We need a Gifford-McMahon cold head for our small hydrogen liquefiers. It bolts onto the vacuum vessel with its cold end pointing down, and runs on clean helium from our separate compressor: 22 bar out, 8 bar back. It has to take 45 W from the hydrogen condenser at 20 K. Plan on 300 a year. This is a premium product and customers pay for uptime, but I don't want money spent on looks.

The vessel is fixed. Its port takes a flat 180 mm flange on 16 M6 studs on a 164 mm circle, with the O-ring in the vessel, and the inside runs at 1e-5 mbar. The condenser weighs 10 kg and hangs from the cold face, 382 mm below the port face, on six M6 screws on an 80 mm circle. You have 210 mm of height above the port face, under a hood that comes off for service. On one side a pipe rack stands 120 mm from the centre line, so both hoses and the motor cable must leave on the opposite side. The hoses have size 8 self-sealing ends with a 1-20 UNEF thread, and the compressor also supplies 200 V three-phase. Keep it under 30 kg so that two people can handle it. If it stops cold and warms up with gas shut inside, nothing may burst.

A fitter should renew the wearing parts every 18 months without disturbing the vessel's vacuum seal. We are a precision turning and milling shop with brazing and welding. There is no budget for moulds or casting patterns, and we have no gauge for that hose thread.

The designer's answer:

**What the 45 W asks of the cylinder**

The cold space does the cooling, so I size it first. A bore of 89 mm has an area of 6,220 mm², and a stroke of 25 mm sweeps 155 cm³. With 14 bar between supply and return and one cycle a second, the ideal limit is 155e-6 m³ × 14e5 Pa × 1 Hz = 217 W. Real valve timing rounds the corners of that diagram. I estimate 147 W of expansion, less about 80 W lost in the regenerator, the wall and the moving displacer. That leaves some 67 W, still to be tested. A 70 mm bore scales all of it by 0.62, to about 41 W, which is too little.

At 60 rpm, 18 months of running is 47 million strokes. That number rules the drive.

**Driving the displacer without hitting the ends**

Gas pressure alone could push the displacer up and down, which saves a crank. But the displacer then needs a buffer at each end, and 47 million landings on each is a poor bargain. I choose a crank with a 12.5 mm throw and a Scotch yoke. It sets the stroke positively, so the displacer can stop 1.5 mm short of each end with no bumper.

The motor could stand on top. The drive block already reaches 142 mm above the port face, and a 76 mm motor on it makes 218 mm before any gearing or cover. So the motor lies on its side, pointing away from the pipe rack.

An outside motor needs a rotating shaft seal that holds helium for 18 months. I put the motor inside the helium instead, in a housing at return pressure. The exhaust passes around it and cools it, and its wires leave through a hermetic connector.

The crank pin carries a 608 ball bearing that rolls in the yoke's slot. The yoke is 420 steel. Its track must be hardened, which the model doesn't call for yet. Its two 12 mm rods run in PEEK bushes filled with carbon fibre, graphite and PTFE, because oil would freeze out in the cold end. A thin PEEK ring beside the yoke stops it twisting about its rods.

I put the peak load from gas, seals, weight and valve friction at 350 N at the crank radius, or 4.4 N·m, against the motor's 6 N·m. If the valve jams, the motor puts 480 N on the pin's tip. In the 6 mm clip groove, 10.5 mm away, that gives 480 × 10.5 / 21.2 = 238 MPa. The crank is 17-4PH aged to H1150, which yields at about 725 MPa.

**One valve for both gas streams**

Two poppets with cams would work, but they mean four wearing contacts and a timing adjustment. A rotary valve needs one moving disc, and the tip of the crank pin can turn it, so the timing is cut into the metal. Supply is open for 152 degrees and return for 177, which leaves about 15 degrees between them each time.

The 440C disc turns against a PEEK seat that gas pressure holds closed. On a plain 34 mm seat, 14 bar would press with 1,270 N. I step the seat so that supply pressure acts only on a 25 mm stem, and the push falls to 690 N while the cylinder is at return pressure. A spring holds the faces together at start-up.

The valve sits on the rack side, opposite the motor. A 12 mm pipe therefore brings the supply back past the motor, and both couplings end up on the free side.

**Keeping heat out and getting it across**

The cylinder is 304 with a 1.5 mm wall. At 27 bar the hoop stress is 2.7 × 45.25 / 1.5 = 81 MPa, against a yield of 205. The thin part is 183 mm long and leaks about 7 W from room temperature (426 mm² × 3,050 W/m / 183 mm). Doubling the wall would double that.

At the cold end, a flat copper floor alone offers the gas 6,200 mm². I make the heat station a copper cup 157 mm tall. Cold gas leaves the displacer through twelve radial holes and runs down a 0.5 mm gap along the copper, which adds about 24,000 mm² at mid-stroke. The floor is 16 mm thick. Taken as freely supported, it sees about 26 MPa at 27 bar, and soft copper yields near 60.

The displacer is a phenolic tube, which conducts little heat. It holds the regenerator, 80 mm across: 160 mm of bronze screens, then 36 mm of lead shot at the cold end, where bronze has lost most of its heat capacity. Felt pads squeezed by 1 mm each keep the shot tight as it shrinks. A bronze-filled PTFE ring on an O-ring stops gas slipping past.

**Service without opening the vessel**

If the drive shared the vessel's studs, every service would break the vacuum seal. So the flange is welded to the cylinder and stays put. Four M12 bolts hold the drive block to it, and the block lifts off with the displacer hanging below. At 27 bar over the 95 mm seal each bolt carries 4.8 kN, or 57 MPa. Their threads are blind, so none leaks into the vessel.

**Making 300 a year**

Nearly everything I make is cut from bar, tube and plate. The cylinder is turned, brazed to the copper, welded to the flange and only then honed, because both joints can pull the bore out of round. The braze wants a 0.05 mm gap each side and a groove for a ring of filler wire. The drive block is milled from 6061 billet, so its drillings are straight and its bores open outwards. The pipe is bent at two diameters. The coupling bracket and pipe saddle are laser-cut and folded. The eight long tie bolts are headed and thread-rolled.

I buy the motor, bearings, couplings with their jam nuts, hermetic connector, relief valves, O-rings, screws, screens and shot. Buying the couplings and nuts avoids cutting a thread that we cannot gauge.

**Order of assembly**

1. Braze, weld, hone and leak-test the cold finger.
2. Bond and pin the displacer's cold cap, fill the tube from the warm end, then bond and pin the warm cap.
3. Fit the lower bush, rod seal and yoke guide in the block, then the yoke, its rods and the top cap.
4. Fit the motor and crank to their plate and enter the roller in the yoke.
5. Add the housing, wire the motor, close the end plate and tighten the tie bolts.
6. Fit the valve and its cover, then the pipe, couplings and bracket.
7. Pin the displacer to its rod, lower the drive into the cylinder and tighten the four bolts crosswise.

**Check against the brief**

- 45 W at 20 K: to be tested. The estimate is 67 W, and its losses are the least certain part. It also needs the compressor to hold 22 and 8 bar: the head's helium flow has to be worked out and set against the compressor's, which isn't given.
- Port, condenser pattern and 382 mm depth: met, with a 180 mm flange, 16 holes on 164 mm and six M6 threads on 80 mm. The condenser's 10 kg adds only 98 / 426 = 0.2 MPa to the cylinder wall.
- Vacuum at 1e-5 mbar: to be leak-tested. Only the flange, cylinder and nickel-plated copper see it.
- Height above the port face: met, 186 mm of the 210 mm to the top of the cap.
- Rack side: met, 102 mm from the centre line to the screw heads on the inlet block, against 120 mm. Hoses and cable leave opposite.
- Hose ends and 200 V supply: met, with size 8 couplings threaded 1-20 UNEF and a 200 V three-phase motor. The 7/8-20 UNEF thread at the back of the couplings must be held against the supplier's drawing, and a gauge found for it, before the adapters are cut.
- Mass under 30 kg: met, with the pieces adding up to about 27 kg.
- Warming up with gas shut in: met for strength; the flow through the reliefs is to be tested. Reliefs open at 27 bar on the cylinder side and 19 bar on the motor side. The hardest-worked joint is the valve cover, at 188 MPa in its M5 screws against a yield of 450.
- Vacuum seal left alone at service: met. The drive has to rise by 392 mm, which takes 578 mm above the port face with the hood off. The clear height there has to be confirmed.
- 18 months between services: to be tested, above all on the valve seat and rings.
- Cost: not costed.

Some weak spots stay open. The valve runs dry, and I estimate that the motor stalls if its friction coefficient reaches 0.46. That must be measured over a full service interval, and a stronger motor or smaller seat fitted if it comes near. The bonded displacer cannot be opened, so a fouled one is exchanged whole. Two swapped motor phases would heat the cold end, so the wiring needs a check at test and the compressor a phase-sequence relay, which we still have to ask for.

design.py (build123d, millimetres) builds the pieces and their assembly, and ends with product, the parts list, where each made piece names the folder of its shop programs. Its other words: bodies: what moves as one, the first standing still; joins: how the copies of a body hold; joints: a tree, each at 0 in the pose drawn; after: joints that move first; stops: copies that meet at the end of a range; loops: pins that close a linkage; springs: their two ends; order: each copy with the way it comes from, and how far; show: about six seconds of the product at work; stands: false if it is held, hung or bolted down; mounted: what a wall, door or bench holds; along: threaded on before the wire is fixed; part_of: the larger machine; seat: steadied by a rider; in_place: wound, tied or threaded where it sits; carries: the load of its use; yearly: how many are made in a year; spec: the ratings, loads, sizes and flows of such a product; harnesses: wires and cables with their ends, holds and runs, cut to length. Part 1 of 2:

FILE: design.py
"""Single-stage Gifford-McMahon cold head, 45 W at 20 K, with Scotch yoke and rotary valve."""
from math import atan2, copysign, cos, degrees, hypot, radians, sin, tan

from build123d import *


def polar(r, *angles):
    return [(r * cos(radians(a)), r * sin(radians(a))) for a in angles]


def corners(u, v):
    return [(-u, -v), (u, -v), (u, v), (-u, v)]


# Standard sizes
PITCH = {3: 0.5, 4: 0.7, 5: 0.8, 6: 1, 8: 1.25, 12: 1.75}
CLEAR = {3: 3.4, 4: 4.5, 5: 5.5, 6: 6.6, 8: 9, 12: 13}
HEAD = {3: (5.5, 2.5), 4: (7, 3), 5: (8.5, 4), 8: (13, 6), 12: (18, 10)}  # ISO 4762: head, key
WASHER = {4: (7, 1.2), 5: (8.8, 1.6), 8: (12.7, 2), 12: (18, 2.5)}  # DIN 7980: outside, thickness
roller, valve_bearing = (8, 22, 7), (35, 62, 14)  # 608, 6007
gland_w, gland_h = 3.4, 2  # radial groove for a 2.5 cord
face_seal_d, face_seal_h = 16, 1.5  # pocket for an O-ring 12 x 2
face_seal_w = 2.5  # pocket for a 2 cord round a spigot
spigot_play, press_grip, lead_l, edge = 0.08, 0.02, 1.5, 0.5
journal_grip = 0.015  # m5, ground
lead_h = lead_l * tan(radians(30))  # lead-in for O-rings
gas_d, line_d, feed_d = 9, 10, 12  # drillings

# Cold finger
station_d, station_h = 108, 157
station_floor, braze_l, braze_play = 16, 10, 0.1
filler_d, filler_h = 94.5, 1.5  # groove for a ring of 1.2 brazing wire
braze_z = station_h - braze_l
cold_holes, cold_tap = polar(40, *range(0, 360, 60)), 10  # M6 for the condenser
tube_d, collar_d, collar_l = 92, 96, 42
bore_d, stub_d, stub_l = 89, 93, 3
flange_z, flange_d, flange_t, boss_h, boss_d = 382, 180, 10, 17, 142
# The vessel's O-ring seals on the flat underside; its M6 studs take nuts, which a spanner reaches from the side
flange_holes = polar(82, *[22.5 * i for i in range(16)])

# Drive block; its origin is where the crank axis crosses the cylinder axis
block_w, block_up, block_down, block_corner = 108, 57, 58, 7
axis_z = flange_z + flange_t + boss_h + block_down
side = block_w / 2
head_bolts, head_tap = corners(34, 44), 16
plug_d, plug_l = 90, 19  # spigot in the flange
plug_z = -block_down - plug_l
case_w, case_h, case_floor = 66, 78, -8.5  # crank space
window_d, valve_bearing_x = 54, -11
cover_bore, mouth_d, mouth_l = 64, 66, 20.5  # stepped, so that the bearing passes the seal's land and the O-ring passes the feed
feed_x, feed_tilt, feed_l = -32.5, 10, 50  # drilling from the warm space to the valve

# Top cap and rod guides
cap_d, cap_t, dome_d, dome_h = 74, 19, 32, 44
cap_screws, cap_tap = corners(20, 20), 16
cap_bore, cap_spigot_l, rod_room_d, dome_wall = 36, 14, 14, 4
rod_d, rod_play, bush_d, bush_l, bush_grip, vent_w, vent_h = 12, 0.05, 20, 27, 0.06, 3, 1.2
bush_bore = 12.1  # closes by about the grip when the bush is pressed in
retainer_d, retainer_t, retainer_screws, retainer_tap = 44, 4, polar(16, 0, 120, 240), 10
rod_gland_l, rod_seal_d, rod_seal_l, retainer_bore = 4, 15, 3.9, 12.6

# Crank and yoke
throw = 12.5
yoke_t, yoke_wall, yoke_end, yoke_boss, yoke_play = 14, 5, 25, 14, 1
guide_d, guide_bore, guide_spigot_l, guide_play = 64, 46, 2.3, 0.15
guide_t = -case_floor - yoke_t / 2 - guide_play
slot_l, slot_w = 2 * throw + roller[1] + 1, roller[1] + 0.05
tenon_d, tenon_l, tenon_play, socket_l, yoke_pin_d, yoke_pin_l, yoke_pin_in = 8, 10, 0.02, 10.5, 3, 12, 5
upper_rod_l, eye_d, eye_end = 57.5, 6.03, 8
web_x = yoke_t / 2 + yoke_play
web_d, crank_end = 40, 28
pin_shoulder, clip_d, clip_w, pin_collar_x, tip_d, tip_x = 11, 6, 0.75, -5.7, 6, -17
shaft_d, shaft_x, set_screw_x = 12, 8.5, 18
key_w, key_l, key_x, key_floor, keyway_w, keyway_top = 4, 16, 18, 3.5, 4.04, 7.8  # DIN 6885

# Rotary valve
disc_x = valve_bearing_x - valve_bearing[2]
disc_d, disc_t, drive_hole_d, drive_hole_l = 42, 5, 6.5, 7
port_r, port_d, port_depth, supply_arc, exhaust_arc = 10, 7, 8, 30, 55
valve_lead = 60  # degrees from the middle of each port's opening to mid-stroke
supply_angle, exhaust_angle = 270 - valve_lead, 90 - valve_lead
seat_x = disc_x - disc_t
seat_d, seat_head_l, stem_d, seat_l, seat_play = 34, 18, 25, 41, 0.1  # supply pressure acts on the stem only, which eases the face
seat_bore, seat_arc, seat_port, seat_port_l = 8, 40, 13.5, 20
seat_grooves, seat_gland_w, seat_gland_h = {seat_d: 4.5, stem_d: 27}, 2.7, 1.75  # a light squeeze on a 2 cord lets the seat slide
spring_d, spring_wire, spring_free, spring_l, spring_pocket_d, spring_pocket_l = 16, 2.5, 25, 20, 17, 19
seat_float = spring_l - spring_pocket_l
lock_pin_d, lock_pin_l, lock_pin_r, lock_slot_r, lock_slot_w, lock_slot_l = 4, 18, 14.4, 14, 4.2, 16

# Valve cover, inlet block and pipe
cover_d, cover_t, cover_screws, cover_tap = 98, 24, polar(43, 45, 135, 225, 315), 11
notch_d, notch_y, notch_l = 20, 53, 10
cover_tip = -side - disc_x + 0.3  # along the cover's axis, from the block's face; clear of the bearing
cover_room_d, cover_room_end, cover_groove = 50, -side - seat_x + 1, -24.7
gallery_d, gallery = 50, (-19, -4)
jack_holes, jack_tap = polar(43, 90, 270), 10  # M5, to push the cover off
cylinder_relief_at, relief_tap = (-28, 0), 10  # for cold gas that a stopped valve shuts in
cover_port = -side - seat_x + seat_port
cover_step = -side - seat_x + seat_head_l + seat_float + edge
cover_floor = -side - seat_x + seat_l + seat_float
inlet_t, inlet_h, inlet_front = 20, 46, 30
inlet_back = 18
inlet_screws, inlet_tap = [(u, v) for u in (inlet_front - 6, 6 - inlet_back) for v in (-18, 18)], 7.5
pipe_d, pipe_wall, pipe_bend = 12, 1, 24
pipe_in, pipe_hole, pipe_seal_d = 15, 12.2, 17.5
pipe_x = -side - cover_t - inlet_t / 2
pipe_flange_l, pipe_flange_w, pipe_flange_span, pipe_flange_t = 34, 19, 12, 6

# Motor plate, housing and end plate
plate_w, plate_t, plate_corner = 106, 12, 1
plate_screws, plate_tap = corners(43, 46), 9.5
register_d, register_l = 80, 10
motor_d, motor_l, pilot_d, motor_seat = 90, 76, 42, 12
motor_x = side + plate_t + motor_seat
pilot_l, motor_socket = motor_x - crank_end - 1, (-10, 26)  # the long pilot holds the motor's front bearing next to the crank
motor_screws, return_holes, channel_w, channel_h = polar(29, 45, 135, 225, 315), polar(30, 90, 270), 14, 4
housing_d, housing_l = 104, 98
housing_bore, housing_groove = 98, 4.2
end_x = side + plate_t + housing_l
end_d, end_t, end_flat = 125, 25, 57
end_face = end_x + end_t
end_spigot_l, end_room_d, end_room_l = 9, 90, 13
tie_d, tie_l, tie_thread, tie_socket = 5, 135, 14, 2.5
tie_bolts = [p for q in polar(57.5, 38, 52) for p in corners(*q)]
return_at, connector_at, relief_at = (-11, 41), (-14, -38), (5, -31)
connector_holes, contacts = corners(7.55, 7.55), polar(2.2, 45, 135, 225, 315)  # MIL-DTL-26482, shell 8
connector_screws = [(connector_at[0] + u, connector_at[1] + v) for u, v in connector_holes]
end_tap, return_tap, end_port_l, return_seal_d, relief_seal_d, relief_seal_h = 7.5, 16.5, 19, 24.5, 10, 1.15
connector_hole, connector_back, earth_at, lug_t = 11.5, 5, (14, -5), 0.8
end_floor = end_x + end_room_l

# Couplings, bracket and saddle
pipe_y = -end_flat - pipe_d / 2
saddle_x, saddle_w, saddle_t, saddle_l, saddle_span = 179, 10, 1, 36, 14
supply_x, return_af, return_hex_l, body_d = 203, 32, 9, 26
return_x = end_face + return_hex_l
adapter_af, adapter_hex_l, adapter_l, adapter_d = 25, 7.5, 12.5, 16
adapter_socket, nipple_d, nipple_pitch, nipple_l, nipple_relief = 10, 20, 1.5, 14, 2.5  # length as ISO 9974
stud_d, stud_pitch, stud_l = 22.2, 1.27, 10  # 7/8-20 UNEF, for the back of a size 8 coupling of the 5400 type
nose_d, nose_l, nose_groove, nose_root_d, nose_gland_w = 20, 17, 13.5, 17.2, 2.4  # its seal, an O-ring AS568-017
coupling_d, coupling_af, coupling_seat, coupling_l, nut_d, nut_t = 25.4, 28.6, 11, 33, 32.5, 4.5  # size 8, 1-20 UNEF
bracket_r, bracket_corner, bracket_t, bracket_hole, bracket_angle = 18, (7, 22), 1.5, 26, 20
bracket_span, bracket_step = hypot(pipe_y - return_at[0], return_at[1]), supply_x - return_x
bracket_ramp = bracket_step / tan(radians(bracket_angle))
bracket_turn = degrees(atan2(-return_at[1], pipe_y - return_at[0]))

# Displacer, measured from its cold end
end_gap = 1.5
displacer_z = station_floor + end_gap + throw
displacer_l = axis_z + plug_z - end_gap - throw - displacer_z
displacer_d, gap_d, matrix_d, glue_play = 88.4, 88, 80, 0.1
cold_cap_t, cold_plug_d, cold_plug_z, matrix_z = 20, 70, 84, 90
outlet_z, outlet_d, outlet_n, outlet_groove_d, outlet_groove_w = 86, 4, 12, 85, 6
warm_cap_t, warm_plug_l, plenum_d, plenum_h, warm_holes = 24, 18, 72, 3, polar(30, *range(0, 360, 60))
warm_z = displacer_l - warm_cap_t
cap_pin_d, cap_pin_l, cold_pin_z, warm_pin_z = 4, 20, 50, warm_z - warm_plug_l / 2
rod_pin_d, rod_pin_l, rod_pin_z, rod_socket_d, rod_socket_l = 6, 40, displacer_l - eye_end, rod_d + 0.2, 2 * eye_end + 1
ring_bore, ring_play, wear_ring_w, wear_slit = 86, 0.2, 20, 2
wear_rings = (135, warm_z - 4 - wear_ring_w)  # both run in the steel tube
seal_ring_bore, seal_w, seal_groove_d, seal_groove_w, seal_z = 86.2, 4, 81, 4.1, 6  # in the warm cap; the ring floats on its O-ring
porous_t, felt_t, felt_room, shot_l, screens_d = 4, 4, 3, 36, matrix_d + 0.08  # the squeezed felts keep the shot tight as it shrinks
shot_z = matrix_z + porous_t + felt_room
screens_z = shot_z + shot_l + felt_room + porous_t
screens_l = warm_z - warm_plug_l - porous_t - screens_z
lower_rod_l = axis_z - yoke_end - displacer_z - rod_pin_z + eye_end

UP, DOWN, CUT = (Align.CENTER, Align.CENTER, Align.MIN), (Align.CENTER, Align.CENTER, Align.MAX), Mode.SUBTRACT


# Features that many pieces share
def step(d, z0, z1, mode=Mode.ADD):
    with Locations((0, 0, (z0 + z1) / 2)):
        Cylinder(d / 2, abs(z1 - z0), mode=mode)


def rim(d, z):
    return [e for e in edges().filter_by(GeomType.CIRCLE) if abs(e.radius - d / 2) < 1e-4 and abs(e.arc_center.Z - z) < 1e-4]


def groove(root_d, outer_d, z, width):
    with BuildSketch(Plane.XZ) as section:
        with Locations((root_d / 2, z)):
            Rectangle((outer_d - root_d) / 2, width, align=(Align.MIN, Align.CENTER))
    revolve(section.sketch, Axis.Z, mode=CUT)


def spigot(bore, root, tip, *grooves, play=spigot_play):
    """A spigot with a lead-in and O-ring grooves."""
    r, lead = (bore - play) / 2, lead_l if tip > root else -lead_l
    with BuildSketch(Plane.XZ) as section:
        Polygon((0, root), (r, root), (r, tip - lead), (r - lead_h, tip), (0, tip), align=None)
    revolve(section.sketch, Axis.Z)
    for z in grooves:
        groove(bore - 2 * gland_h, bore, z, gland_w)


def drilled(d, depth):
    Cylinder(d / 2, depth, align=DOWN, mode=CUT)


def seal_bore(d, depth):
    drilled(d, depth)
    Cone(d / 2, d / 2 + lead_h, lead_l, align=DOWN, mode=CUT)


def face_seal_bore(d, depth):
    drilled(d, depth)
    drilled(d + 2 * face_seal_w, face_seal_h)
    with top(-face_seal_h):
        Cone(d / 2, d / 2 + edge, edge, align=DOWN, mode=CUT)


def tapped(size, depth):
    drilled(size, depth)
    drilled(round(size - PITCH[size], 1), depth + 1.6 * PITCH[size])


def through(d, places):
    with Locations(*places):
        Hole(d / 2)


def top(z):
    return Locations((0, 0, z))


def underside(z):
    return Locations(Location((0, 0, z), (180, 0, 0)))


def hexagon(af, z0, z1, mode=Mode.ADD):
    with BuildSketch(Plane.XY.offset(z0)) as section:
        RegularPolygon(af / 2, 6, major_radius=False)
    extrude(section.sketch, z1 - z0, mode=mode)


def make_ring(bore, outside, length):
    with BuildPart() as p:
        step(outside, 0, length)
        Hole(bore / 2)
    return p.part


# Cold finger
def make_heat_station():
    with BuildPart() as p:
        step(station_d, 0, station_h)
        chamfer(rim(station_d, 0) + rim(station_d, station_h), edge)
        step(bore_d, station_floor, braze_z, CUT)
        step(tube_d + braze_play, braze_z, station_h, CUT)
        step(filler_d, station_h - filler_h, station_h, CUT)
        chamfer(rim(tube_d + braze_play, station_h - filler_h), edge)
        with underside(0), Locations(*cold_holes):
            tapped(6, cold_tap)
    return p.part


def make_cylinder():
    with BuildPart() as p:
        step(tube_d, braze_z - flange_z, 0)
        step(collar_d, -collar_l, 0)
        step(stub_d, 0, stub_l)
        chamfer(rim(tube_d, braze_z - flange_z) + rim(stub_d, stub_l), edge)
        with top(stub_l):
            seal_bore(bore_d, flange_z)
    return p.part


def make_flange():
    with BuildPart() as p:
        step(flange_d, 0, flange_t)
        chamfer(rim(flange_d, 0) + rim(flange_d, flange_t), edge)
        with BuildSketch(Plane.XY.offset(flange_t)):
            Rectangle(block_w, block_w)
            Circle(boss_d / 2, mode=Mode.INTERSECT)
        extrude(amount=boss_h)
        with top(flange_t + boss_h):
            face_seal_bore(plug_d, flange_t + boss_h)
            with Locations(*head_bolts):
                tapped(12, head_tap)
        step(stub_d + braze_play, 0, stub_l, CUT)
        through(CLEAR[6], flange_holes)
    return p.part


# Pressure housing
def make_drive_block():
    with BuildPart() as p:
        with BuildSketch(Plane.XY.offset(-block_down)):
            Rectangle(block_w, block_w)
            chamfer(vertices(), block_corner)
        extrude(amount=block_down + block_up)
        spigot(plug_d, -block_down, plug_z)
        Hole(rod_room_d / 2)
        through(CLEAR[12], head_bolts)
        with BuildSketch(Plane.YZ.offset(case_floor)):
            SlotOverall(case_h, case_w, rotation=90)
        extrude(amount=side - case_floor, mode=CUT)
        with Locations(Plane.YZ.offset(side)):
            seal_bore(register_d, register_l + edge)
            with Locations(*plate_screws):
                tapped(5, plate_tap)
        with Locations(Plane.ZY.offset(side)):
            face_seal_bore(mouth_d, mouth_l)
            with top(-mouth_l):
                seal_bore(cover_bore, side + disc_x - mouth_l)
            with top(-side - disc_x):
                seal_bore(*valve_bearing[1:])
            drilled(window_d, side)
            with Locations(*cover_screws):
                tapped(5, cover_tap)
        with top(block_up):
            seal_bore(cap_bore, cap_spigot_l + 1)
            with Locations(*cap_screws):
                tapped(8, cap_tap)
        with underside(plug_z):
            drilled(retainer_d, retainer_t)
        with Locations((feed_x, 0, plug_z)):
            Cylinder(feed_d / 2, 2 * feed_l, rotation=(0, -feed_tilt, 0), mode=CUT)
        with underside(plug_z + retainer_t):
            drilled(bush_d, rod_gland_l + bush_l)
            with Locations(*retainer_screws):
                tapped(4, retainer_tap)
        chamfer(rim(bush_d, plug_z + retainer_t), edge)
    return p.part


def make_top_cap():
    with BuildPart() as p:
        step(cap_d, 0, cap_t)
        step(dome_d, cap_t, dome_h)
        chamfer(rim(cap_d, cap_t) + rim(dome_d, dome_h), 1)
        spigot(cap_bore, 0, -cap_spigot_l, -cap_spigot_l / 2)
        with underside(-cap_spigot_l):
            seal_bore(bush_d, bush_l)
        step(rod_room_d, 0, dome_h - dome_wall, CUT)
        through(CLEAR[8], cap_screws)
    return p.part


def make_valve_cover():
    with BuildPart() as p:
        step(cover_d, 0, cover_t)
        step(mouth_d - spigot_play, gallery[1], 0)
        spigot(cover_bore, 0, cover_tip, cover_groove)
        groove(gallery_d, cover_bore, sum(gallery) / 2, gallery[1] - gallery[0])
        chamfer(rim(cover_d, cover_t) + rim(mouth_d - spigot_play, gallery[1]), edge)
        step(cover_room_d, cover_tip, cover_room_end, CUT)
        with underside(cover_room_end):
            seal_bore(seat_d, cover_step - cover_room_end)
        with underside(cover_step):
            seal_bore(stem_d, cover_floor - cover_step)
        Hole(gas_d / 2)
        with top(cover_port), Locations(Plane.ZX):
            drilled(feed_d, gallery_d / 2)
        with top(cover_port), Locations(Plane.XZ):
            drilled(lock_pin_d - press_grip, gallery_d / 2)
        with top(cover_t):
            with Locations((notch_y, 0)):
                drilled(notch_d, notch_l)
            with Locations(*inlet_screws):
                tapped(4, inlet_tap)
            with Locations(*jack_holes):
                CounterBoreHole(5 / 2, CLEAR[5] / 2, cover_t - jack_tap)
            with Locations(cylinder_relief_at):
                drilled(relief_seal_d, relief_seal_h)
                drilled(6, relief_tap)
                drilled(6 - PITCH[6], cover_t - gallery[1])
        through(CLEAR[5], cover_screws)
    return p.part


def make_motor_plate():
    back = plate_t + motor_seat
    with BuildPart() as p:
        with BuildSketch():
            Rectangle(plate_w, plate_w)
            chamfer(vertices(), plate_corner)
        extrude(amount=plate_t)
        spigot(register_d, 0, -register_l, -register_l / 2)
        spigot(housing_bore, plate_t, back, plate_t + housing_groove)
        Hole(pilot_d / 2)
        chamfer(rim(pilot_d, back), edge)
        with BuildSketch(Plane.XY.offset(back)):
            for u, v in return_holes:
                SlotCenterPoint((u, 1.5 * v), (u, v), channel_w)
        extrude(amount=-channel_h, mode=CUT)
        through(line_d, return_holes)
        through(CLEAR[5], plate_screws + motor_screws)
        through(5, tie_bolts)
    return p.part


def make_motor_housing():
    with BuildPart() as p:
        step(housing_d, 0, housing_l)
        for end in (top(housing_l), underside(0)):
            with end:
                seal_bore(housing_bore, housing_l)
    return p.part


def make_end_plate():
    flat = Plane.ZY.offset(end_flat)
    with BuildPart() as p:
        step(end_d, 0, end_t)
        chamfer(rim(end_d, 0) + rim(end_d, end_t), edge)
        spigot(housing_bore, 0, -end_spigot_l, -housing_groove)
        step(end_room_d, -end_spigot_l, end_room_l, CUT)
        split(bisect_by=flat, keep=Keep.BOTTOM)
        through(CLEAR[5], tie_bolts)
        through(6, [relief_at])
        with top(end_t):
            with Locations(return_at):
                drilled(nipple_d - nipple_pitch, end_port_l)
                drilled(nipple_d, return_tap)
                drilled(return_seal_d, face_seal_h)
            with Locations(connector_at):
                drilled(connector_hole, end_port_l)
                drilled(face_seal_d, face_seal_h)
            with Locations(relief_at):
                drilled(relief_seal_d, relief_seal_h)
            with Locations(*connector_screws):
                tapped(3, end_tap)
        with Locations(earth_at), underside(end_room_l):
            tapped(4, end_tap)
        with Locations(flat), Locations((saddle_x - end_x, 0)), GridLocations(0, 2 * saddle_span, 1, 2):
            tapped(3, end_tap)
    return p.part


def make_tie_bolt():
    head, key = HEAD[tie_d]
    with BuildPart() as p:
        step(tie_d, -tie_l, 0)
        step(head, 0, tie_d)
        chamfer(rim(head, tie_d) + rim(tie_d, -tie_l), 0.3)
        hexagon(key, tie_d - tie_socket, tie_d, CUT)
        with top(tie_d - tie_socket):
            Cone(0, key / 2 - 0.05, 0.3 * key, align=DOWN, mode=CUT)
        with top(tie_d):
            Cone(0, 0.6 * key, 0.6 * key, align=DOWN, mode=CUT)
    return p.part


# Gas lines
def make_inlet_block():
    with BuildPart() as p:
        with Locations(((inlet_front - inlet_back) / 2, 0)):
            Box(inlet_front + inlet_back, inlet_h, inlet_t, align=UP)
        through(CLEAR[4], inlet_screws)
        with underside(0):
            drilled(gas_d, inlet_t / 2)
            drilled(face_seal_d, face_seal_h)
        with Locations(Plane.YZ.offset(inlet_front)), Locations((0, inlet_t / 2)):
            drilled(pipe_hole, inlet_front + gas_d)
            drilled(pipe_seal_d, face_seal_h)
            with GridLocations(2 * pipe_flange_span, 0, 2, 1):
                tapped(4, inlet_tap)
    return p.part


def make_supply_pipe():
    leg, run = -pipe_y - inlet_front + pipe_in, supply_x - adapter_l + adapter_socket - pipe_x
    with BuildPart() as p:
        with BuildLine() as path:
            FilletPolyline((0, leg), (0, 0), (run, 0), radius=pipe_bend)
        with BuildSketch(Plane.XZ.offset(-leg)):
            Circle(pipe_d / 2)
            Circle(pipe_d / 2 - pipe_wall, mode=CUT)
        sweep(path=path.wire())
    return p.part


def make_pipe_flange():
    with BuildPart() as p:
        with BuildSketch():
            SlotOverall(pipe_flange_l, pipe_flange_w)
        extrude(amount=pipe_flange_t)
        Hole((pipe_d + braze_play) / 2)
        through(CLEAR[4], polar(pipe_flange_span, 0, 180))
    return p.part


def nipple(d, pitch, root, tip, end_d):
    step(d, root, tip)
    chamfer(rim(d, tip), (d - end_d) / 2)
    groove(d - 1.6 * pitch, d, root + copysign(nipple_relief / 2, tip - root), nipple_relief)


def coupling_stud(root):
    nipple(stud_d, stud_pitch, root, root + stud_l, nose_d - spigot_play)
    step(nose_d - spigot_play, root, root + nose_l)
    chamfer(rim(nose_d - spigot_play, root + nose_l), edge)
    groove(nose_root_d, nose_d, root + nose_groove, nose_gland_w)


def make_supply_adapter():
    with BuildPart() as p:
        hexagon(adapter_af, -adapter_hex_l, 0)
        step(adapter_d, -adapter_l, 0)
        coupling_stud(0)
        Hole(line_d / 2)
        step(pipe_d + braze_play, -adapter_l, adapter_socket - adapter_l, CUT)
    return p.part


def make_return_adapter():
    with BuildPart() as p:
        hexagon(return_af, 0, return_hex_l)
        nipple(nipple_d, nipple_pitch, 0, -nipple_l, nipple_d - 2)
        coupling_stud(return_hex_l)
        Hole(line_d / 2)
    return p.part


def make_coupling_bracket():
    ends, bends = (-2 * bracket_r, bracket_span + 2 * bracket_r), [(bracket_span + s * bracket_ramp) / 2 for s in (-1, 1)]
    with BuildPart() as p:
        with BuildSketch(Plane.XZ.shift_origin((0, 0, bracket_t / 2))):
            with BuildLine():
                FilletPolyline((ends[0], 0), (bends[0], 0), (bends[1], bracket_step), (ends[1], bracket_step), radius=1.5 * bracket_t)
                offset(amount=bracket_t / 2)
            make_face()
        extrude(amount=bracket_span, both=True)
        with BuildSketch():
            Polygon((0, 0), (bracket_span, 0), bracket_corner, align=None)
            offset(amount=bracket_r)
        extrude(amount=bracket_r, both=True, mode=Mode.INTERSECT)
        through(bracket_hole, [(0, 0), (bracket_span, 0)])
    return p.part


def make_pipe_saddle():
    r, t = pipe_d / 2, saddle_t
    with BuildPart() as p:
        with BuildSketch(Plane.XZ):
            Rectangle(saddle_l, t, align=UP[1:])
            SlotOverall(2 * (pipe_d + t), pipe_d + 2 * t, rotation=90)
            SlotOverall(2 * pipe_d, pipe_d, rotation=90, mode=CUT)
            Rectangle(saddle_l, saddle_l, align=DOWN[1:], mode=CUT)
            fillet([v for v in vertices() if hypot(abs(v.X) - r - t, v.Y - t) < 0.01], t)
            fillet([v for v in vertices() if hypot(abs(v.X) - r, v.Y) < 0.01], 2 * t)
        extrude(amount=saddle_w / 2, both=True)
        through(CLEAR[3], polar(saddle_span, 0, 180))
    return p.part


# Drive
def make_crank():
    clip_x = -roller[2] / 2
    with BuildPart() as p:
        with Locations((throw, 0)):
            step(pin_shoulder, roller[2] / 2, web_x)
            step(roller[0], clip_x, roller[2] / 2)
            step(clip_d, clip_x - clip_w, clip_x)
            step(roller[0], pin_collar_x, clip_x - clip_w)
            step(tip_d, tip_x, pin_collar_x)
        step(web_d, web_x, crank_end)
        chamfer(rim(tip_d, tip_x) + rim(web_d, crank_end), 1)
        step(shaft_d, web_x, crank_end, CUT)
        with Locations((-keyway_top / 2, 0, web_x)):
            Box(keyway_top, keyway_w, crank_end, align=UP, mode=CUT)
        with Locations(Location((0, 0, set_screw_x), (90, 0, 0))):
            drilled(6, web_d)
    return p.part


def yoke_outline():
    with BuildSketch() as outline:
        SlotOverall(slot_l + 2 * yoke_wall, roller[1] + 2 * yoke_wall)
        Rectangle(yoke_boss, 2 * yoke_end)
        fillet([v for v in vertices() if abs(abs(v.X) - yoke_boss / 2) < 0.01 and abs(v.Y) < yoke_end - 1], 5.5)
    return outline.sketch


def make_yoke():
    with BuildPart() as p:
        extrude(yoke_outline(), yoke_t / 2, both=True)
        with BuildSketch():
            SlotOverall(slot_l, slot_w)
        extrude(amount=yoke_t, both=True, mode=CUT)
        with Locations(Plane.XZ.offset(yoke_end), Plane.ZX.offset(yoke_end)):
            drilled(tenon_d, socket_l)
            drilled(tenon_d - 0.2, socket_l + 1)
        through(yoke_pin_d, polar(yoke_end - yoke_pin_in, 90, 270))
    return p.part


def make_yoke_guide():
    """Both ends of the yoke slide on this ring, so that it cannot turn about its rods."""
    with BuildPart() as p:
        step(guide_d, 0, guide_t)
        step(window_d + bush_grip, -guide_spigot_l, 0)
        Hole(guide_bore / 2)
        chamfer(rim(guide_d, guide_t) + rim(guide_bore, guide_t) + rim(window_d + bush_grip, -guide_spigot_l), 0.3)
    return p.part


def make_rod(length):
    d = rod_d - rod_play
    with BuildPart() as p:
        step(d, 0, length)
        step(tenon_d - tenon_play, -tenon_l, 0)
        chamfer(rim(d, 0) + rim(d, length) + rim(tenon_d - tenon_play, -tenon_l), edge)
        with top(-yoke_pin_in), Locations(Plane.YZ):
            Hole(yoke_pin_d / 2)
    return p.part


def make_upper_rod():
    return make_rod(upper_rod_l)


def make_lower_rod():
    with BuildPart() as p:
        add(make_rod(lower_rod_l))
        with top(lower_rod_l - eye_end), Locations(Plane.XZ):
            Hole(eye_d / 2)
    return p.part


def make_guide_bush():
    with BuildPart() as p:
        step(bush_d + bush_grip, 0, bush_l)
        chamfer(rim(bush_d + bush_grip, bush_l), edge)
        Hole(bush_bore / 2)
        Box(rod_d / 2 + vent_h, vent_w, bush_l, align=(Align.MIN, Align.CENTER, Align.MIN), mode=CUT)
    return p.part


def make_rod_seal():
    return make_ring(rod_d - rod_play, rod_seal_d, rod_seal_l)


def make_seal_retainer():
    with BuildPart() as p:
        step(retainer_d - 0.2, -retainer_t, 0)
        chamfer(rim(retainer_d - 0.2, -retainer_t), edge)
        Hole(retainer_bore / 2)
        with Locations(*retainer_screws):
            CounterSinkHole(CLEAR[4] / 2, 4.5, counter_sink_angle=90)
    return p.part


# Valve
def port_slot(angle, span):
    with BuildSketch() as slot:
        with BuildLine(mode=Mode.PRIVATE):
            arc = CenterArc((0, 0), port_r, angle - span / 2, span)
        SlotArc(arc, port_d)
    return slot.sketch


def supply_link():
    with BuildSketch() as link:
        SlotCenterPoint(*polar((port_r - 1) / 2, supply_angle), (0, 0), port_d)
    return link.sketch


def make_valve_disc():
    hub_d, back = valve_bearing[0] + journal_grip, -valve_bearing[2]
    with BuildPart() as p:
        step(hub_d, back, 0)
        step(disc_d, 0, disc_t)
        chamfer(rim(hub_d, back), edge)
        with BuildSketch(Plane.XY.offset(disc_t)):
            add([port_slot(supply_angle, supply_arc), supply_link()])
        extrude(amount=-port_depth, mode=CUT)
        fillet(edges().filter_by_position(Axis.Z, disc_t - port_depth - 0.1, disc_t - port_depth + 0.1), edge)
        extrude(port_slot(exhaust_angle, exhaust_arc), disc_d, both=True, mode=CUT)
        with underside(back), Locations((-throw, 0)):
            drilled(drive_hole_d, drive_hole_l)
        fillet(rim(hub_d, 0) + rim(drive_hole_d, back + drive_hole_l), edge)
        chamfer(rim(drive_hole_d, back), edge)
    return p.part


def lock_slot():
    with BuildSketch() as slot:
        SlotOverall(lock_slot_l, lock_slot_w)
    return slot.sketch


def make_valve_seat():
    with BuildPart() as p:
        spigot(seat_d, 0, seat_head_l, play=seat_play)
        spigot(stem_d, seat_head_l, seat_l, play=seat_play)
        chamfer(rim(seat_d - seat_play, 0), 1)
        for d, z in seat_grooves.items():
            groove(d - 2 * seat_gland_h, d, z, seat_gland_w)
        Hole(seat_bore / 2)
        step(spring_pocket_d, seat_l - spring_pocket_l, seat_l, CUT)
        extrude(port_slot(270, seat_arc), seat_port_l, dir=(0, 0, 1), mode=CUT)
        with top(seat_port), Locations(Plane.XZ.offset(seat_d / 2)):
            drilled(feed_d, seat_d / 2 - port_r)
        with BuildSketch(Plane.ZX.offset(lock_slot_r)), Locations((seat_head_l, 0)):
            add(lock_slot())
        extrude(amount=seat_d, mode=CUT)
    return p.part


def make_valve_spring():
    return make_ring(spring_d - 2 * spring_wire, spring_d, spring_l)


# Displacer
def cap_pin_holes(d, z):
    with top(z), Locations(Plane.XZ.offset(d / 2), Plane.ZX.offset(d / 2)):
        drilled(cap_pin_d + glue_play, cap_pin_l + 1)


def make_displacer_tube():
    with BuildPart() as p:
        step(gap_d, cold_cap_t, outlet_z)
        step(displacer_d, outlet_z, warm_z)
        step(cold_plug_d, cold_cap_t, matrix_z, CUT)
        step(matrix_d, matrix_z, warm_z, CUT)
        groove(outlet_groove_d, bore_d, outlet_z, outlet_groove_w)
        for z in wear_rings:
            groove(ring_bore, bore_d, z + wear_ring_w / 2, wear_ring_w + ring_play)
        with top(outlet_z), PolarLocations(bore_d / 2, outlet_n), Locations(Plane.YZ):
            drilled(outlet_d, bore_d - cold_plug_d)
        cap_pin_holes(gap_d, cold_pin_z)
        cap_pin_holes(ring_bore, warm_pin_z)
    return p.part


def make_cold_cap():
    with BuildPart() as p:
        step(gap_d, 0, cold_cap_t)
        step(cold_plug_d - glue_play, cold_cap_t, cold_plug_z)
        chamfer(rim(gap_d, 0) + rim(cold_plug_d - glue_play, cold_plug_z), 1)
        cap_pin_holes(gap_d, cold_pin_z)
    return p.part


def make_warm_cap():
    with BuildPart() as p:
        spigot(gap_d, 0, warm_cap_t, play=0)
        step(matrix_d - glue_play, -warm_plug_l, 0)
        chamfer(rim(matrix_d - glue_play, -warm_plug_l), edge)
        groove(seal_groove_d, bore_d, seal_z, seal_groove_w)
        step(plenum_d, -warm_plug_l, plenum_h - warm_plug_l, CUT)
        step(rod_socket_d, warm_cap_t - rod_socket_l, warm_cap_t, CUT)
        through(gas_d, warm_holes)
        with top(rod_pin_z - warm_z), Locations(Plane.XZ.offset(gap_d / 2), Plane.ZX.offset(gap_d / 2)):
            CounterBoreHole((rod_pin_d - press_grip) / 2, CLEAR[rod_pin_d] / 2, (gap_d - rod_pin_l) / 2, gap_d / 2)
        cap_pin_holes(ring_bore, warm_pin_z - warm_z)
    return p.part


def make_seal_ring():
    return make_ring(seal_ring_bore, bore_d, seal_w)


def make_wear_ring():
    with BuildPart() as p:
        add(make_ring(ring_bore, bore_d - ring_play, wear_ring_w))
        Box(bore_d, wear_slit, wear_ring_w, align=(Align.MIN, Align.CENTER, Align.MIN), mode=CUT)
    return p.part


# Bought parts
def make_screw(size, length):
    head, key = HEAD[size]
    with BuildPart() as p:
        step(size, -length, 0)
        step(head, 0, size)
        chamfer(rim(head, size) + rim(size, -length), size / 10)
        hexagon(key, 0.45 * size, size, CUT)
    return p.part


def make_countersunk_screw():
    with BuildPart() as p:
        step(4, -12, 0)
        Cone(2, 4.48, 2.48, align=DOWN)
        hexagon(2.5, -1.8, 0, CUT)
    return p.part


def make_set_screw():
    with BuildPart() as p:
        step(6, -12, 0)
        chamfer(rim(6, -12), 0.6)
        hexagon(3, -4, 0, CUT)
    return p.part


def make_spring_washer(size):
    outside, t = WASHER[size]
    with BuildPart() as p:
        step(outside, 0, t)
        Hole(size / 2 + 0.1)
        with Locations((0, -outside / 2, t / 2)):
            Box(size / 12, outside, 2 * t, rotation=(0, -25, 0), mode=CUT)
    return p.part


def make_porous(d, length):
    with BuildPart() as p:
        step(d, 0, length)
        with GridLocations(13, 13, 4, 4):
            Hole(2)
    return p.part


def make_dowel(d, length):
    with BuildPart() as p:
        step(d, 0, length)
        chamfer(rim(d, 0) + rim(d, length), d / 10)
    return p.part


def make_spring_pin(d, length):
    with BuildPart() as p:
        add(make_dowel(d, length))  # as fitted; it is a tenth larger when free
        Hole(0.3 * d)
        Box(d, d / 10, length, align=(Align.MIN, Align.CENTER, Align.MIN), mode=CUT)
    return p.part


def make_o_ring(bore, cord=2.5):
    with BuildPart() as p:
        Torus((bore + cord) / 2, cord / 2)
    return p.part


def make_inner_ring(bore, outside, width):
    with BuildPart() as p:
        add(make_ring(bore, bore + 0.32 * (outside - bore), width))
        chamfer(rim(bore, 0) + rim(bore, width), width / 20)
    return p.part


def make_outer_ring(bore, outside, width):
    with BuildPart() as p:
        add(make_ring(bore + 0.32 * (outside - bore) + 0.6, outside, width))
        chamfer(rim(outside, 0) + rim(outside, width), width / 20)
    return p.part


def make_e_clip():
    with BuildPart() as p:
        with BuildSketch():
            Circle(6)
            Circle(clip_d / 2, mode=CUT)
            Rectangle(6, 5.2, align=(Align.MIN, Align.CENTER), mode=CUT)
        extrude(amount=0.7)
    return p.part


def make_key():
    with BuildPart() as p:
        with BuildSketch(Plane.ZY.offset(key_floor)):
            SlotOverall(key_l, key_w)
        extrude(amount=key_w)
    return p.part


def make_motor():
    with BuildPart() as p:
        step(motor_d, 0, motor_l)
        chamfer(rim(motor_d, motor_l), 3)
        step(pilot_d - 0.04, -pilot_l, 0)
        step(shaft_d + 0.1, -pilot_l, motor_l - 10, CUT)
        with underside(0), Locations(*motor_screws):
            drilled(5, 10)
        with Locations((*motor_socket, motor_l)):
            Box(7.4, 7.4, 6.5, align=DOWN, mode=CUT)
    return p.part


def make_motor_shaft():
    with BuildPart() as p:
        step(shaft_d, shaft_x - motor_x, motor_l - 10.1)
        with top(key_x - motor_x):
            add(make_key(), mode=CUT)
    return p.part


def make_coupling():
    with BuildPart() as p:
        step(body_d, 0, coupling_seat)
        hexagon(coupling_af, coupling_seat - 3, coupling_seat)
        step(coupling_d, coupling_seat, coupling_l)
        chamfer(rim(coupling_d, coupling_l), 1)
        Hole(line_d / 2)
        step(stud_d, 0, stud_l + edge, CUT)
        with underside(stud_l + edge):
            seal_bore(nose_d, nose_l - stud_l)
        step(17, coupling_l - 10, coupling_l, CUT)
    return p.part


def make_jam_nut():
    with BuildPart() as p:
        step(nut_d, 0, nut_t)
        chamfer(rim(nut_d, 0) + rim(nut_d, nut_t), 1.5)
        hexagon(coupling_af, 0, nut_t, Mode.INTERSECT)
        Hole(coupling_d / 2)
    return p.part


def make_connector():
    with BuildPart() as p:
        with BuildSketch():
            RectangleRounded(21, 21, 3)
        extrude(amount=2)
        step(12, 0, 16)
        step(9, 9, 16, CUT)
        with Locations(*contacts):
            step(1, 9, 15)
        step(connector_hole - 0.4, -connector_back, 0)
        through(3.2, connector_holes)
    return p.part


def make_relief_valve():
    with BuildPart() as p:
        step(6, -8, 0)
        hexagon(11, 0, 5)
        step(9, 5, 14)
        chamfer(rim(9, 14), edge)
        step(3, -8, 3, CUT)
        step(3, 9, 14, CUT)
    return p.part


# Places, from the crank axis; each turns a piece's z toward the side that it names
def up(z, x=0, y=0):
    return Location((x, y, axis_z + z))


def down(z, x=0, y=0):
    return Location((x, y, axis_z + z), (180, 0, 0))


def right(x, y=0, z=0):
    return Location(Plane((x, y, axis_z + z), x_dir=(0, 1, 0), z_dir=(1, 0, 0)))


def left(x, y=0, z=0):
    return Location(Plane((x, y, axis_z + z), x_dir=(0, -1, 0), z_dir=(-1, 0, 0)))


def front(y, x=0, z=0):
    return Location(Plane((x, y, axis_z + z), x_dir=(0, 0, 1), z_dir=(0, -1, 0)))


def on_displacer(z):
    return Location((0, 0, displacer_z + z))


if __name__ == "__main__":
    def seal(bore):
        return make_o_ring(bore - 2 * gland_h)

    def spigot_seal(bore):
        return make_o_ring(bore + 2 * (face_seal_w - 2), 2)

    def seat_seal(bore):
        return left(seat_x - seat_grooves[bore]) * make_o_ring(bore - 2 * seat_gland_h, 2)

    def cap_pins(d, z):
        return [on_displacer(z) * Rot(X=a) * Pos(Z=d / 2 - cap_pin_l - edge) for a in (90, -90)]

    face_seal, washer, porous_disc = make_o_ring(12, 2), make_spring_washer(5), make_porous(matrix_d, porous_t)
    cover_face, couplings = -side - cover_t, [right(supply_x, pipe_y), right(return_x, *return_at)]
    reliefs = [right(end_face, *relief_at), left(cover_face) * Pos(*cylinder_relief_at)]
    assembly = Compound(children=[
        Location() * make_heat_station(),  # Heat station-1
        Pos(0, 0, flange_z) * make_cylinder(),  # Cylinder-1
        Pos(0, 0, flange_z) * make_flange(),  # Flange-1
        up(0) * make_drive_block(),  # Drive block-1
        up(-block_down - face_seal_h / 2) * spigot_seal(plug_d),  # Block O-ring-1
        *[up(block_up, *p) * make_spring_washer(12) for p in head_bolts],  # Head washer
        *[up(block_up + WASHER[12][1], *p) * make_screw(12, 130) for p in head_bolts],  # Head bolt
        up(block_up) * make_top_cap(),  # Top cap-1
        up(block_up - cap_spigot_l / 2) * seal(cap_bore),  # Cap O-ring-1
        *[up(block_up + cap_t, *p) * make_spring_washer(8) for p in cap_screws],  # Cap washer
        *[up(block_up + cap_t + WASHER[8][1], *p) * make_screw(8, 35) for p in cap_screws],  # Cap screw
        *[up(z) * make_guide_bush() for z in (plug_z + retainer_t + rod_gland_l, block_up - cap_spigot_l)],  # Guide bush
        up(plug_z + retainer_t + rod_gland_l - rod_seal_l) * make_rod_seal(),  # Rod seal-1
        up(plug_z + retainer_t + rod_gland_l / 2) * make_o_ring(rod_seal_d, 3),  # Rod O-ring-1
        down(plug_z) * make_seal_retainer(),  # Seal retainer-1
        *[down(plug_z, *p) * make_countersunk_screw() for p in retainer_screws],  # Retainer screw
        right(case_floor) * make_yoke_guide(),  # Yoke guide-1
        right(0) * make_yoke(),  # Yoke-1
        up(yoke_end) * make_upper_rod(),  # Upper rod-1
        down(-yoke_end) * make_lower_rod(),  # Lower rod-1
        *[right(-yoke_pin_l / 2, 0, s * (yoke_end - yoke_pin_in)) * make_spring_pin(yoke_pin_d, yoke_pin_l) for s in (1, -1)],  # Yoke pin
        right(0) * make_crank(),  # Crank-1
        right(key_x) * make_key(),  # Key-1
        up(shaft_d / 2 + 12, set_screw_x) * make_set_screw(),  # Set screw-1
        right(-roller[2] / 2, throw) * make_inner_ring(*roller),  # Roller inner ring-1
        right(-roller[2] / 2, throw) * make_outer_ring(*roller),  # Roller outer ring-1
        left(-roller[2] / 2, throw) * make_e_clip(),  # Roller clip-1
        right(side) * make_motor_plate(),  # Motor plate-1
        right(side - register_l / 2) * seal(register_d),  # Plate O-ring-1
        *[right(side + plate_t, *p) * make_screw(5, 20) for p in plate_screws],  # Plate screw
        right(motor_x) * make_motor(),  # Motor-1
        right(motor_x) * make_motor_shaft(),  # Motor shaft-1
        *[left(side - register_l, *p) * make_screw(5, 40) for p in motor_screws],  # Motor screw
        right(side + plate_t) * make_motor_housing(),  # Motor housing-1
        *[right(x) * seal(housing_bore) for x in (side + plate_t + housing_groove, end_x - housing_groove)],  # Housing O-ring
        right(end_x) * make_end_plate(),  # End plate-1
        *[right(end_face, *p) * washer for p in tie_bolts],  # Tie washer
        *[right(end_face + WASHER[5][1], *p) * make_tie_bolt() for p in tie_bolts],  # Tie bolt
        right(end_face, *connector_at) * make_connector(),  # Connector-1
        *[right(end_face + 2, *p) * make_screw(3, 8) for p in connector_screws],  # Connector screw
        left(end_floor - lug_t, *earth_at) * make_spring_washer(4),  # Earth washer-1
        left(end_floor - lug_t - WASHER[4][1], *earth_at) * make_screw(4, 8),  # Earth screw-1
        reliefs[0] * make_relief_valve(),  # Relief valve-1
        reliefs[1] * make_relief_valve(),  # Cylinder relief valve-1
        *[p * Pos(Z=-relief_seal_h / 2) * make_o_ring(6, 1.5) for p in reliefs],  # Relief O-ring
        left(valve_bearing_x) * make_inner_ring(*valve_bearing),  # Valve bearing inner ring-1
        left(valve_bearing_x) * make_outer_ring(*valve_bearing),  # Valve bearing outer ring-1
        left(disc_x) * make_valve_disc(),  # Valve disc-1
        left(seat_x) * make_valve_seat(),  # Valve seat-1
        seat_seal(seat_d),  # Seat O-ring-1
        seat_seal(stem_d),  # Stem O-ring-1
        right(-side - cover_floor) * make_valve_spring(),  # Valve spring-1
        up(lock_pin_r, seat_x - seat_port) * make_dowel(lock_pin_d, lock_pin_l),  # Seat pin-1
        left(-side) * make_valve_cover(),  # Valve cover-1
        left(-side - cover_groove) * seal(cover_bore),  # Cover O-ring-1
        left(face_seal_h / 2 - side) * spigot_seal(mouth_d),  # Cover face O-ring-1
        *[left(cover_face, *p) * washer for p in cover_screws],  # Cover washer
        *[left(cover_face - WASHER[5][1], *p) * make_screw(5, 35) for p in cover_screws],  # Cover screw
        left(cover_face) * make_inlet_block(),  # Inlet block-1
        *[left(cover_face - inlet_t, -u, v) * make_screw(4, 25) for u, v in inlet_screws],  # Inlet screw
        up(0, pipe_x, pipe_y) * make_supply_pipe(),  # Supply pipe-1
        front(-inlet_front, pipe_x) * make_pipe_flange(),  # Pipe flange-1
        *[front(-inlet_front - pipe_flange_t, pipe_x, s * pipe_flange_span) * make_screw(4, 12) for s in (-1, 1)],  # Pipe screw
        right(supply_x, pipe_y) * make_supply_adapter(),  # Supply adapter-1
        front(-end_flat, saddle_x) * make_pipe_saddle(),  # Pipe saddle-1
        *[front(-end_flat - saddle_t, saddle_x, s * saddle_span) * make_screw(3, 6) for s in (-1, 1)],  # Saddle screw
        right(end_face, *return_at) * Rot(Z=30) * make_return_adapter(),  # Return adapter-1
        right(end_face - face_seal_h / 2, *return_at) * make_o_ring(20, 2),  # Return O-ring-1
        left(cover_face - face_seal_h / 2) * face_seal,  # Port O-ring-1
        front(face_seal_h / 2 - inlet_front, pipe_x) * face_seal,  # Port O-ring-2
        right(end_face - face_seal_h / 2, *connector_at) * face_seal,  # Port O-ring-3
        *[p * Pos(Z=nose_groove) * make_o_ring(nose_root_d, 1.8) for p in couplings],  # Coupling O-ring
        *[p * Rot(Z=30) * make_coupling() for p in couplings],  # Helium coupling
        couplings[1] * Pos(Z=coupling_seat) * Rot(Z=bracket_turn) * make_coupling_bracket(),  # Coupling bracket-1
        *[p * Pos(Z=coupling_seat + bracket_t) * Rot(Z=30) * make_jam_nut() for p in couplings],  # Jam nut
        on_displacer(0) * make_displacer_tube(),  # Displacer tube-1
        on_displacer(0) * make_cold_cap(),  # Cold cap-1
        *[p * make_dowel(cap_pin_d, cap_pin_l) for p in cap_pins(gap_d, cold_pin_z)],  # Cold pin
        *[on_displacer(z) * porous_disc for z in (matrix_z, screens_z - porous_t, screens_z + screens_l)],  # Porous disc
        *[on_displacer(z + (felt_room - felt_t) / 2) * make_porous(matrix_d, felt_t) for z in (shot_z - felt_room, shot_z + shot_l)],  # Felt pad
        on_displacer(shot_z) * make_porous(matrix_d, shot_l),  # Shot bed-1
        on_displacer(screens_z) * make_porous(screens_d, screens_l),  # Screen pack-1
        on_displacer(warm_z) * make_warm_cap(),  # Warm cap-1
        *[p * make_dowel(cap_pin_d, cap_pin_l) for p in cap_pins(ring_bore, warm_pin_z)],  # Warm pin
        on_displacer(rod_pin_z) * Rot(X=90) * Pos(Z=-rod_pin_l / 2) * make_dowel(rod_pin_d, rod_pin_l),  # Rod pin-1
        on_displacer(warm_z + seal_z) * make_o_ring(seal_groove_d, 3),  # Expander O-ring-1
        on_displacer(warm_z + seal_z - seal_w / 2) * make_seal_ring(),  # Seal ring-1
        *[on_displacer(z) * make_wear_ring() for z in wear_rings],  # Wear ring
    ])


def made(material, finish, *names, **more):
    return {n: {"folder": n.lower().replace(" ", "_"), "material": material, "finish": finish, **more} for n in names}


def bought(what, *names, **more):
    return {n: {"bought": what, **more} for n in names}


def thread(male, d, pitch, z0, z1, u=0, v=0):
    return {"male": male, "d": d, "pitch": pitch, "from": [u, v, z0], "to": [u, v, z1]}


def stud_thread(root):
    return thread(True, stud_d, stud_pitch, root + nipple_relief, root + stud_l)


def cup(u, v):
    return [end_face - connector_back, connector_at[0] + u, axis_z + connector_at[1] + v]


def copies(name, n):
    return [f"{name}-{i + 1}" for i in range(n)]


def put(way, travel, *names):
    return {"put": list(names), "from": way, "travel": travel}


def group(name, first, *steps):
    return {"group": name, "steps": [{"put": [first]}, *steps]}


RIGHT, LEFT, BACK, FRONT, ABOVE, BELOW = [1, 0, 0], [-1, 0, 0], [0, 1, 0], [0, -1, 0], [0, 0, 1], [0, 0, -1]
STEEL = {"finish": "stainless steel", "material": "stainless steel 304"}
NBR = {"material": "rubber NBR"}
crank_pin, warm_space = [0, throw, axis_z], [feed_x, 0, axis_z + plug_z + 2]
filling, venting = {"crank": 360 - valve_lead}, {"crank": 180 - valve_lead}
locked_screws = [("Set screw", 1, "Crank"), ("Motor screw", 4, "Motor"), ("Plate screw", 4, "Drive block"), ("Retainer screw", 3, "Drive block"),
                 ("Inlet screw", 4, "Valve cover"), ("Pipe screw", 2, "Inlet block"), ("Saddle screw", 2, "End plate"), ("Connector screw", 4, "End plate")]

product = {
    "name": "Gifford-McMahon cryocooler cold head",
    "yearly": 300,
    "pieces": {
        **made("stainless steel 304", "stainless steel", "Cylinder", "Flange", "Top cap", "Valve cover", "Inlet block",
               "Supply pipe", "Pipe flange", "Pipe saddle", "Coupling bracket", "Seal retainer"),
        **made("stainless spring steel 301", "stainless steel", "Valve spring"),
        **made("stainless steel 304", "stainless steel", "Supply adapter", threads=[stud_thread(0)]),
        **made("stainless steel 304", "stainless steel", "Return adapter",
               threads=[thread(True, nipple_d, nipple_pitch, -nipple_relief, -nipple_l), stud_thread(return_hex_l)]),
        **made("stainless steel 304", "stainless steel", "End plate",
               threads=[thread(False, nipple_d, nipple_pitch, end_t - face_seal_h, end_t - return_tap, *return_at)]),
        **made("stainless steel 304", "stainless steel", "Tie bolt", grade="cold-drawn to 700 MPa, class A2-70",
               threads=[thread(True, tie_d, PITCH[tie_d], tie_thread - tie_l, -tie_l)]),
        **made("copper OFHC", "#c4c7ca nickel", "Heat station"),
        **made("aluminium 6061-T6", "aluminium", "Drive block", "Motor plate", "Warm cap"),
        **made("aluminium 6061-T6", "#2c2fa0 anodised aluminium", "Motor housing"),
        **made("stainless steel 17-4PH", "stainless steel", "Crank", grade="aged to H1150"),
        **made("stainless steel 420", "stainless steel", "Yoke"),
        **made("hardened shaft steel", "steel", "Upper rod", "Lower rod"),
        **made("stainless steel 440C", "stainless steel", "Valve disc"),
        **made("PEEK", "dark grey plastic", "Valve seat", "Guide bush", "Yoke guide", grade="bearing grade FC30, filled with carbon fibre, graphite and PTFE"),
        **made("PTFE", "#d9a441 plastic", "Rod seal", "Seal ring", "Wear ring", grade="bronze-filled", flexible=True),
        **made("phenolic laminate", "#96602f plastic", "Displacer tube", "Cold cap"),
        **bought("ISO4762 M12x130", "Head bolt", **STEEL),  # cap screws are of class A2-70
        **bought("ISO4762 M8x35", "Cap screw", **STEEL),
        **bought("ISO4762 M5x40", "Motor screw", **STEEL),
        **bought("ISO4762 M5x35", "Cover screw", **STEEL),
        **bought("ISO4762 M5x20", "Plate screw", **STEEL),
        **bought("ISO4762 M4x25", "Inlet screw", **STEEL),
        **bought("ISO4762 M4x12", "Pipe screw", **STEEL),
        **bought("ISO4762 M4x8", "Earth screw", **STEEL),
        **bought("ISO4762 M3x8", "Connector screw", **STEEL),
        **bought("ISO4762 M3x6", "Saddle screw", **STEEL),
        **bought("ISO10642 M4x12", "Retainer screw", **STEEL),
        **bought("ISO4026 M6x12", "Set screw", **STEEL),
        **bought("ISO2338 4x18", "Seat pin", **STEEL),
        **bought("ISO2338 4x20", "Cold pin", "Warm pin", **STEEL),
        **bought("hardened dowel pin ISO 8734 6x40", "Rod pin", finish="stainless steel", material="stainless steel 420"),
        **bought("spring pin ISO 8752 3x12", "Yoke pin", **STEEL),
        **bought("DIN6799 6", "Roller clip"),
        **bought("parallel key DIN 6885 A 4x4x16", "Key", **STEEL),
        **bought("spring washer DIN 7980 12", "Head washer", **STEEL),
        **bought("spring washer DIN 7980 8", "Cap washer", **STEEL),
        **bought("spring washer DIN 7980 5", "Tie washer", "Cover washer", **STEEL),
        **bought("spring washer DIN 7980 4", "Earth washer", **STEEL),
        **bought("BEARING 608", "Roller inner ring", "Roller outer ring"),  # both are C3, shielded, with grease for helium
        **bought("BEARING 6007", "Valve bearing inner ring", "Valve bearing outer ring"),
        **bought("ORING 94x2.5", "Housing O-ring", **NBR),
        **bought("ORING 91x2", "Block O-ring", **NBR),
        **bought("ORING 81x3", "Expander O-ring", **NBR),
        **bought("ORING 76x2.5", "Plate O-ring", **NBR),
        **bought("ORING 67x2", "Cover face O-ring", **NBR),
        **bought("ORING 60x2.5", "Cover O-ring", **NBR),
        **bought("ORING 32x2.5", "Cap O-ring", **NBR),
        **bought("ORING 30.5x2", "Seat O-ring", **NBR),
        **bought("ORING 21.5x2", "Stem O-ring", **NBR),
        **bought("ORING 20x2", "Return O-ring", **NBR),
        **bought("ORING 17.2x1.8", "Coupling O-ring", **NBR),
        **bought("ORING 15x3", "Rod O-ring", **NBR),
        **bought("ORING 12x2", "Port O-ring", **NBR),
        **bought("ORING 6x1.5", "Relief O-ring", **NBR),
        # built to order on two ball bearings; the front one, a 6202, takes the load of the crank
        **bought("synchronous motor 3-phase 200 V 80 W, 60 rpm, 6 Nm, for helium", "Motor", finish="black paint", material="steel", grams=3300,
                 threads=[thread(False, 5, PITCH[5], 0, 10, *p) for p in motor_screws]),
        **bought("synchronous motor 3-phase 200 V 80 W, 60 rpm, 6 Nm, for helium", "Motor shaft", **STEEL),
        **bought("self-sealing helium coupling, male half, size 8, 5400 type", "Helium coupling", **STEEL,
                 threads=[thread(False, stud_d, stud_pitch, 0, stud_l + edge), thread(True, coupling_d, 1.27, coupling_seat, coupling_l)]),
        **bought("jam nut 1-20 UNEF", "Jam nut", **STEEL, threads=[thread(False, coupling_d, 1.27, 0, nut_t)]),
        **bought("hermetic flange receptacle MIL-DTL-26482 8-4, 600 V 5 A, solder cups", "Connector", **STEEL),
        **bought("relief valve M6, 19 bar", "Relief valve", **STEEL, threads=[thread(True, 6, 1, 0, -8)]),
        **bought("relief valve M6, 27 bar", "Cylinder relief valve", **STEEL, threads=[thread(True, 6, 1, 0, -8)]),
        **bought("porous sintered bronze filter disc 80 x 4, coarse", "Porous disc", finish="bronze", material="sintered bronze", grams=105),
        **bought("porous wool filter felt 80 x 4", "Felt pad", finish="white felt", material="felt", grams=5),
        **bought("porous bed of 0.3 lead shot, 80 x 36", "Shot bed", finish="grey paint", material="lead", grams=1270),
        **bought(f"porous stack of 150 mesh phosphor bronze screens, 80 x {screens_l:g}", "Screen pack",
                 finish="bronze", material="phosphor bronze", grams=2300),
    },
    "bodies": {
        "frame": ["Drive block-1"],
        "crank": ["Motor shaft-1", "Key-1", "Crank-1", "Set screw-1", "Roller inner ring-1", "Roller clip-1"],
        "roller": ["Roller outer ring-1"],
        "valve": ["Valve disc-1", "Valve bearing inner ring-1"],
        "seat": ["Valve seat-1", "Seat O-ring-1", "Stem O-ring-1"],
        # the displacer floats a little on the rod pin, to follow the bore
        "displacer": ["Yoke-1", "Upper rod-1", "Lower rod-1", *copies("Yoke pin", 2), "Rod pin-1", "Warm cap-1", "Displacer tube-1",
                      "Cold cap-1", *copies("Cold pin", 2), *copies("Warm pin", 2), *copies("Porous disc", 3), *copies("Felt pad", 2),
                      "Shot bed-1", "Screen pack-1", "Expander O-ring-1", "Seal ring-1", *copies("Wear ring", 2)],
    },
    "joins": [
        ["Heat station-1", "Cylinder-1", "braze"],
        ["Flange-1", "Cylinder-1", "weld"],  # TIG, on the vacuum side
        ["Pipe flange-1", "Supply pipe-1", "braze"],
        ["Supply adapter-1", "Supply pipe-1", "braze"],
        ["Guide bush-1", "Drive block-1", "press"],  # and shut in between the block's ledge and the rod seal
        ["Guide bush-2", "Top cap-1", "press"],  # and shut in by the block's ledge
        ["Yoke guide-1", "Drive block-1", "press"],  # and shut in by the yoke
        ["Seat pin-1", "Valve cover-1", "press"],  # and shut in by the block's bore
        ["Rod pin-1", "Warm cap-1", "press"],
        *[[pin, "Yoke-1", "press"] for pin in copies("Yoke pin", 2)],
        ["Valve bearing inner ring-1", "Valve disc-1", "press"],
        ["Screen pack-1", "Displacer tube-1", "press"],  # single screens, punched a little large and pushed in
        ["Cold cap-1", "Displacer tube-1", "glue"],  # cryogenic epoxy
        ["Warm cap-1", "Displacer tube-1", "glue"],
        *[[pin, "Displacer tube-1", "glue"] for pin in copies("Cold pin", 2) + copies("Warm pin", 2)],
        ["Helium coupling-1", "Supply adapter-1", "glue"],  # strong threadlocker: a spanner on the adapter holds against the hose nut both ways
        ["Helium coupling-2", "Return adapter-1", "glue"],
        ["Return adapter-1", "End plate-1", "glue"],
        *[[screw, f"{piece}-1", "glue"] for name, n, piece in locked_screws for screw in copies(name, n)],  # threadlocker
    ],
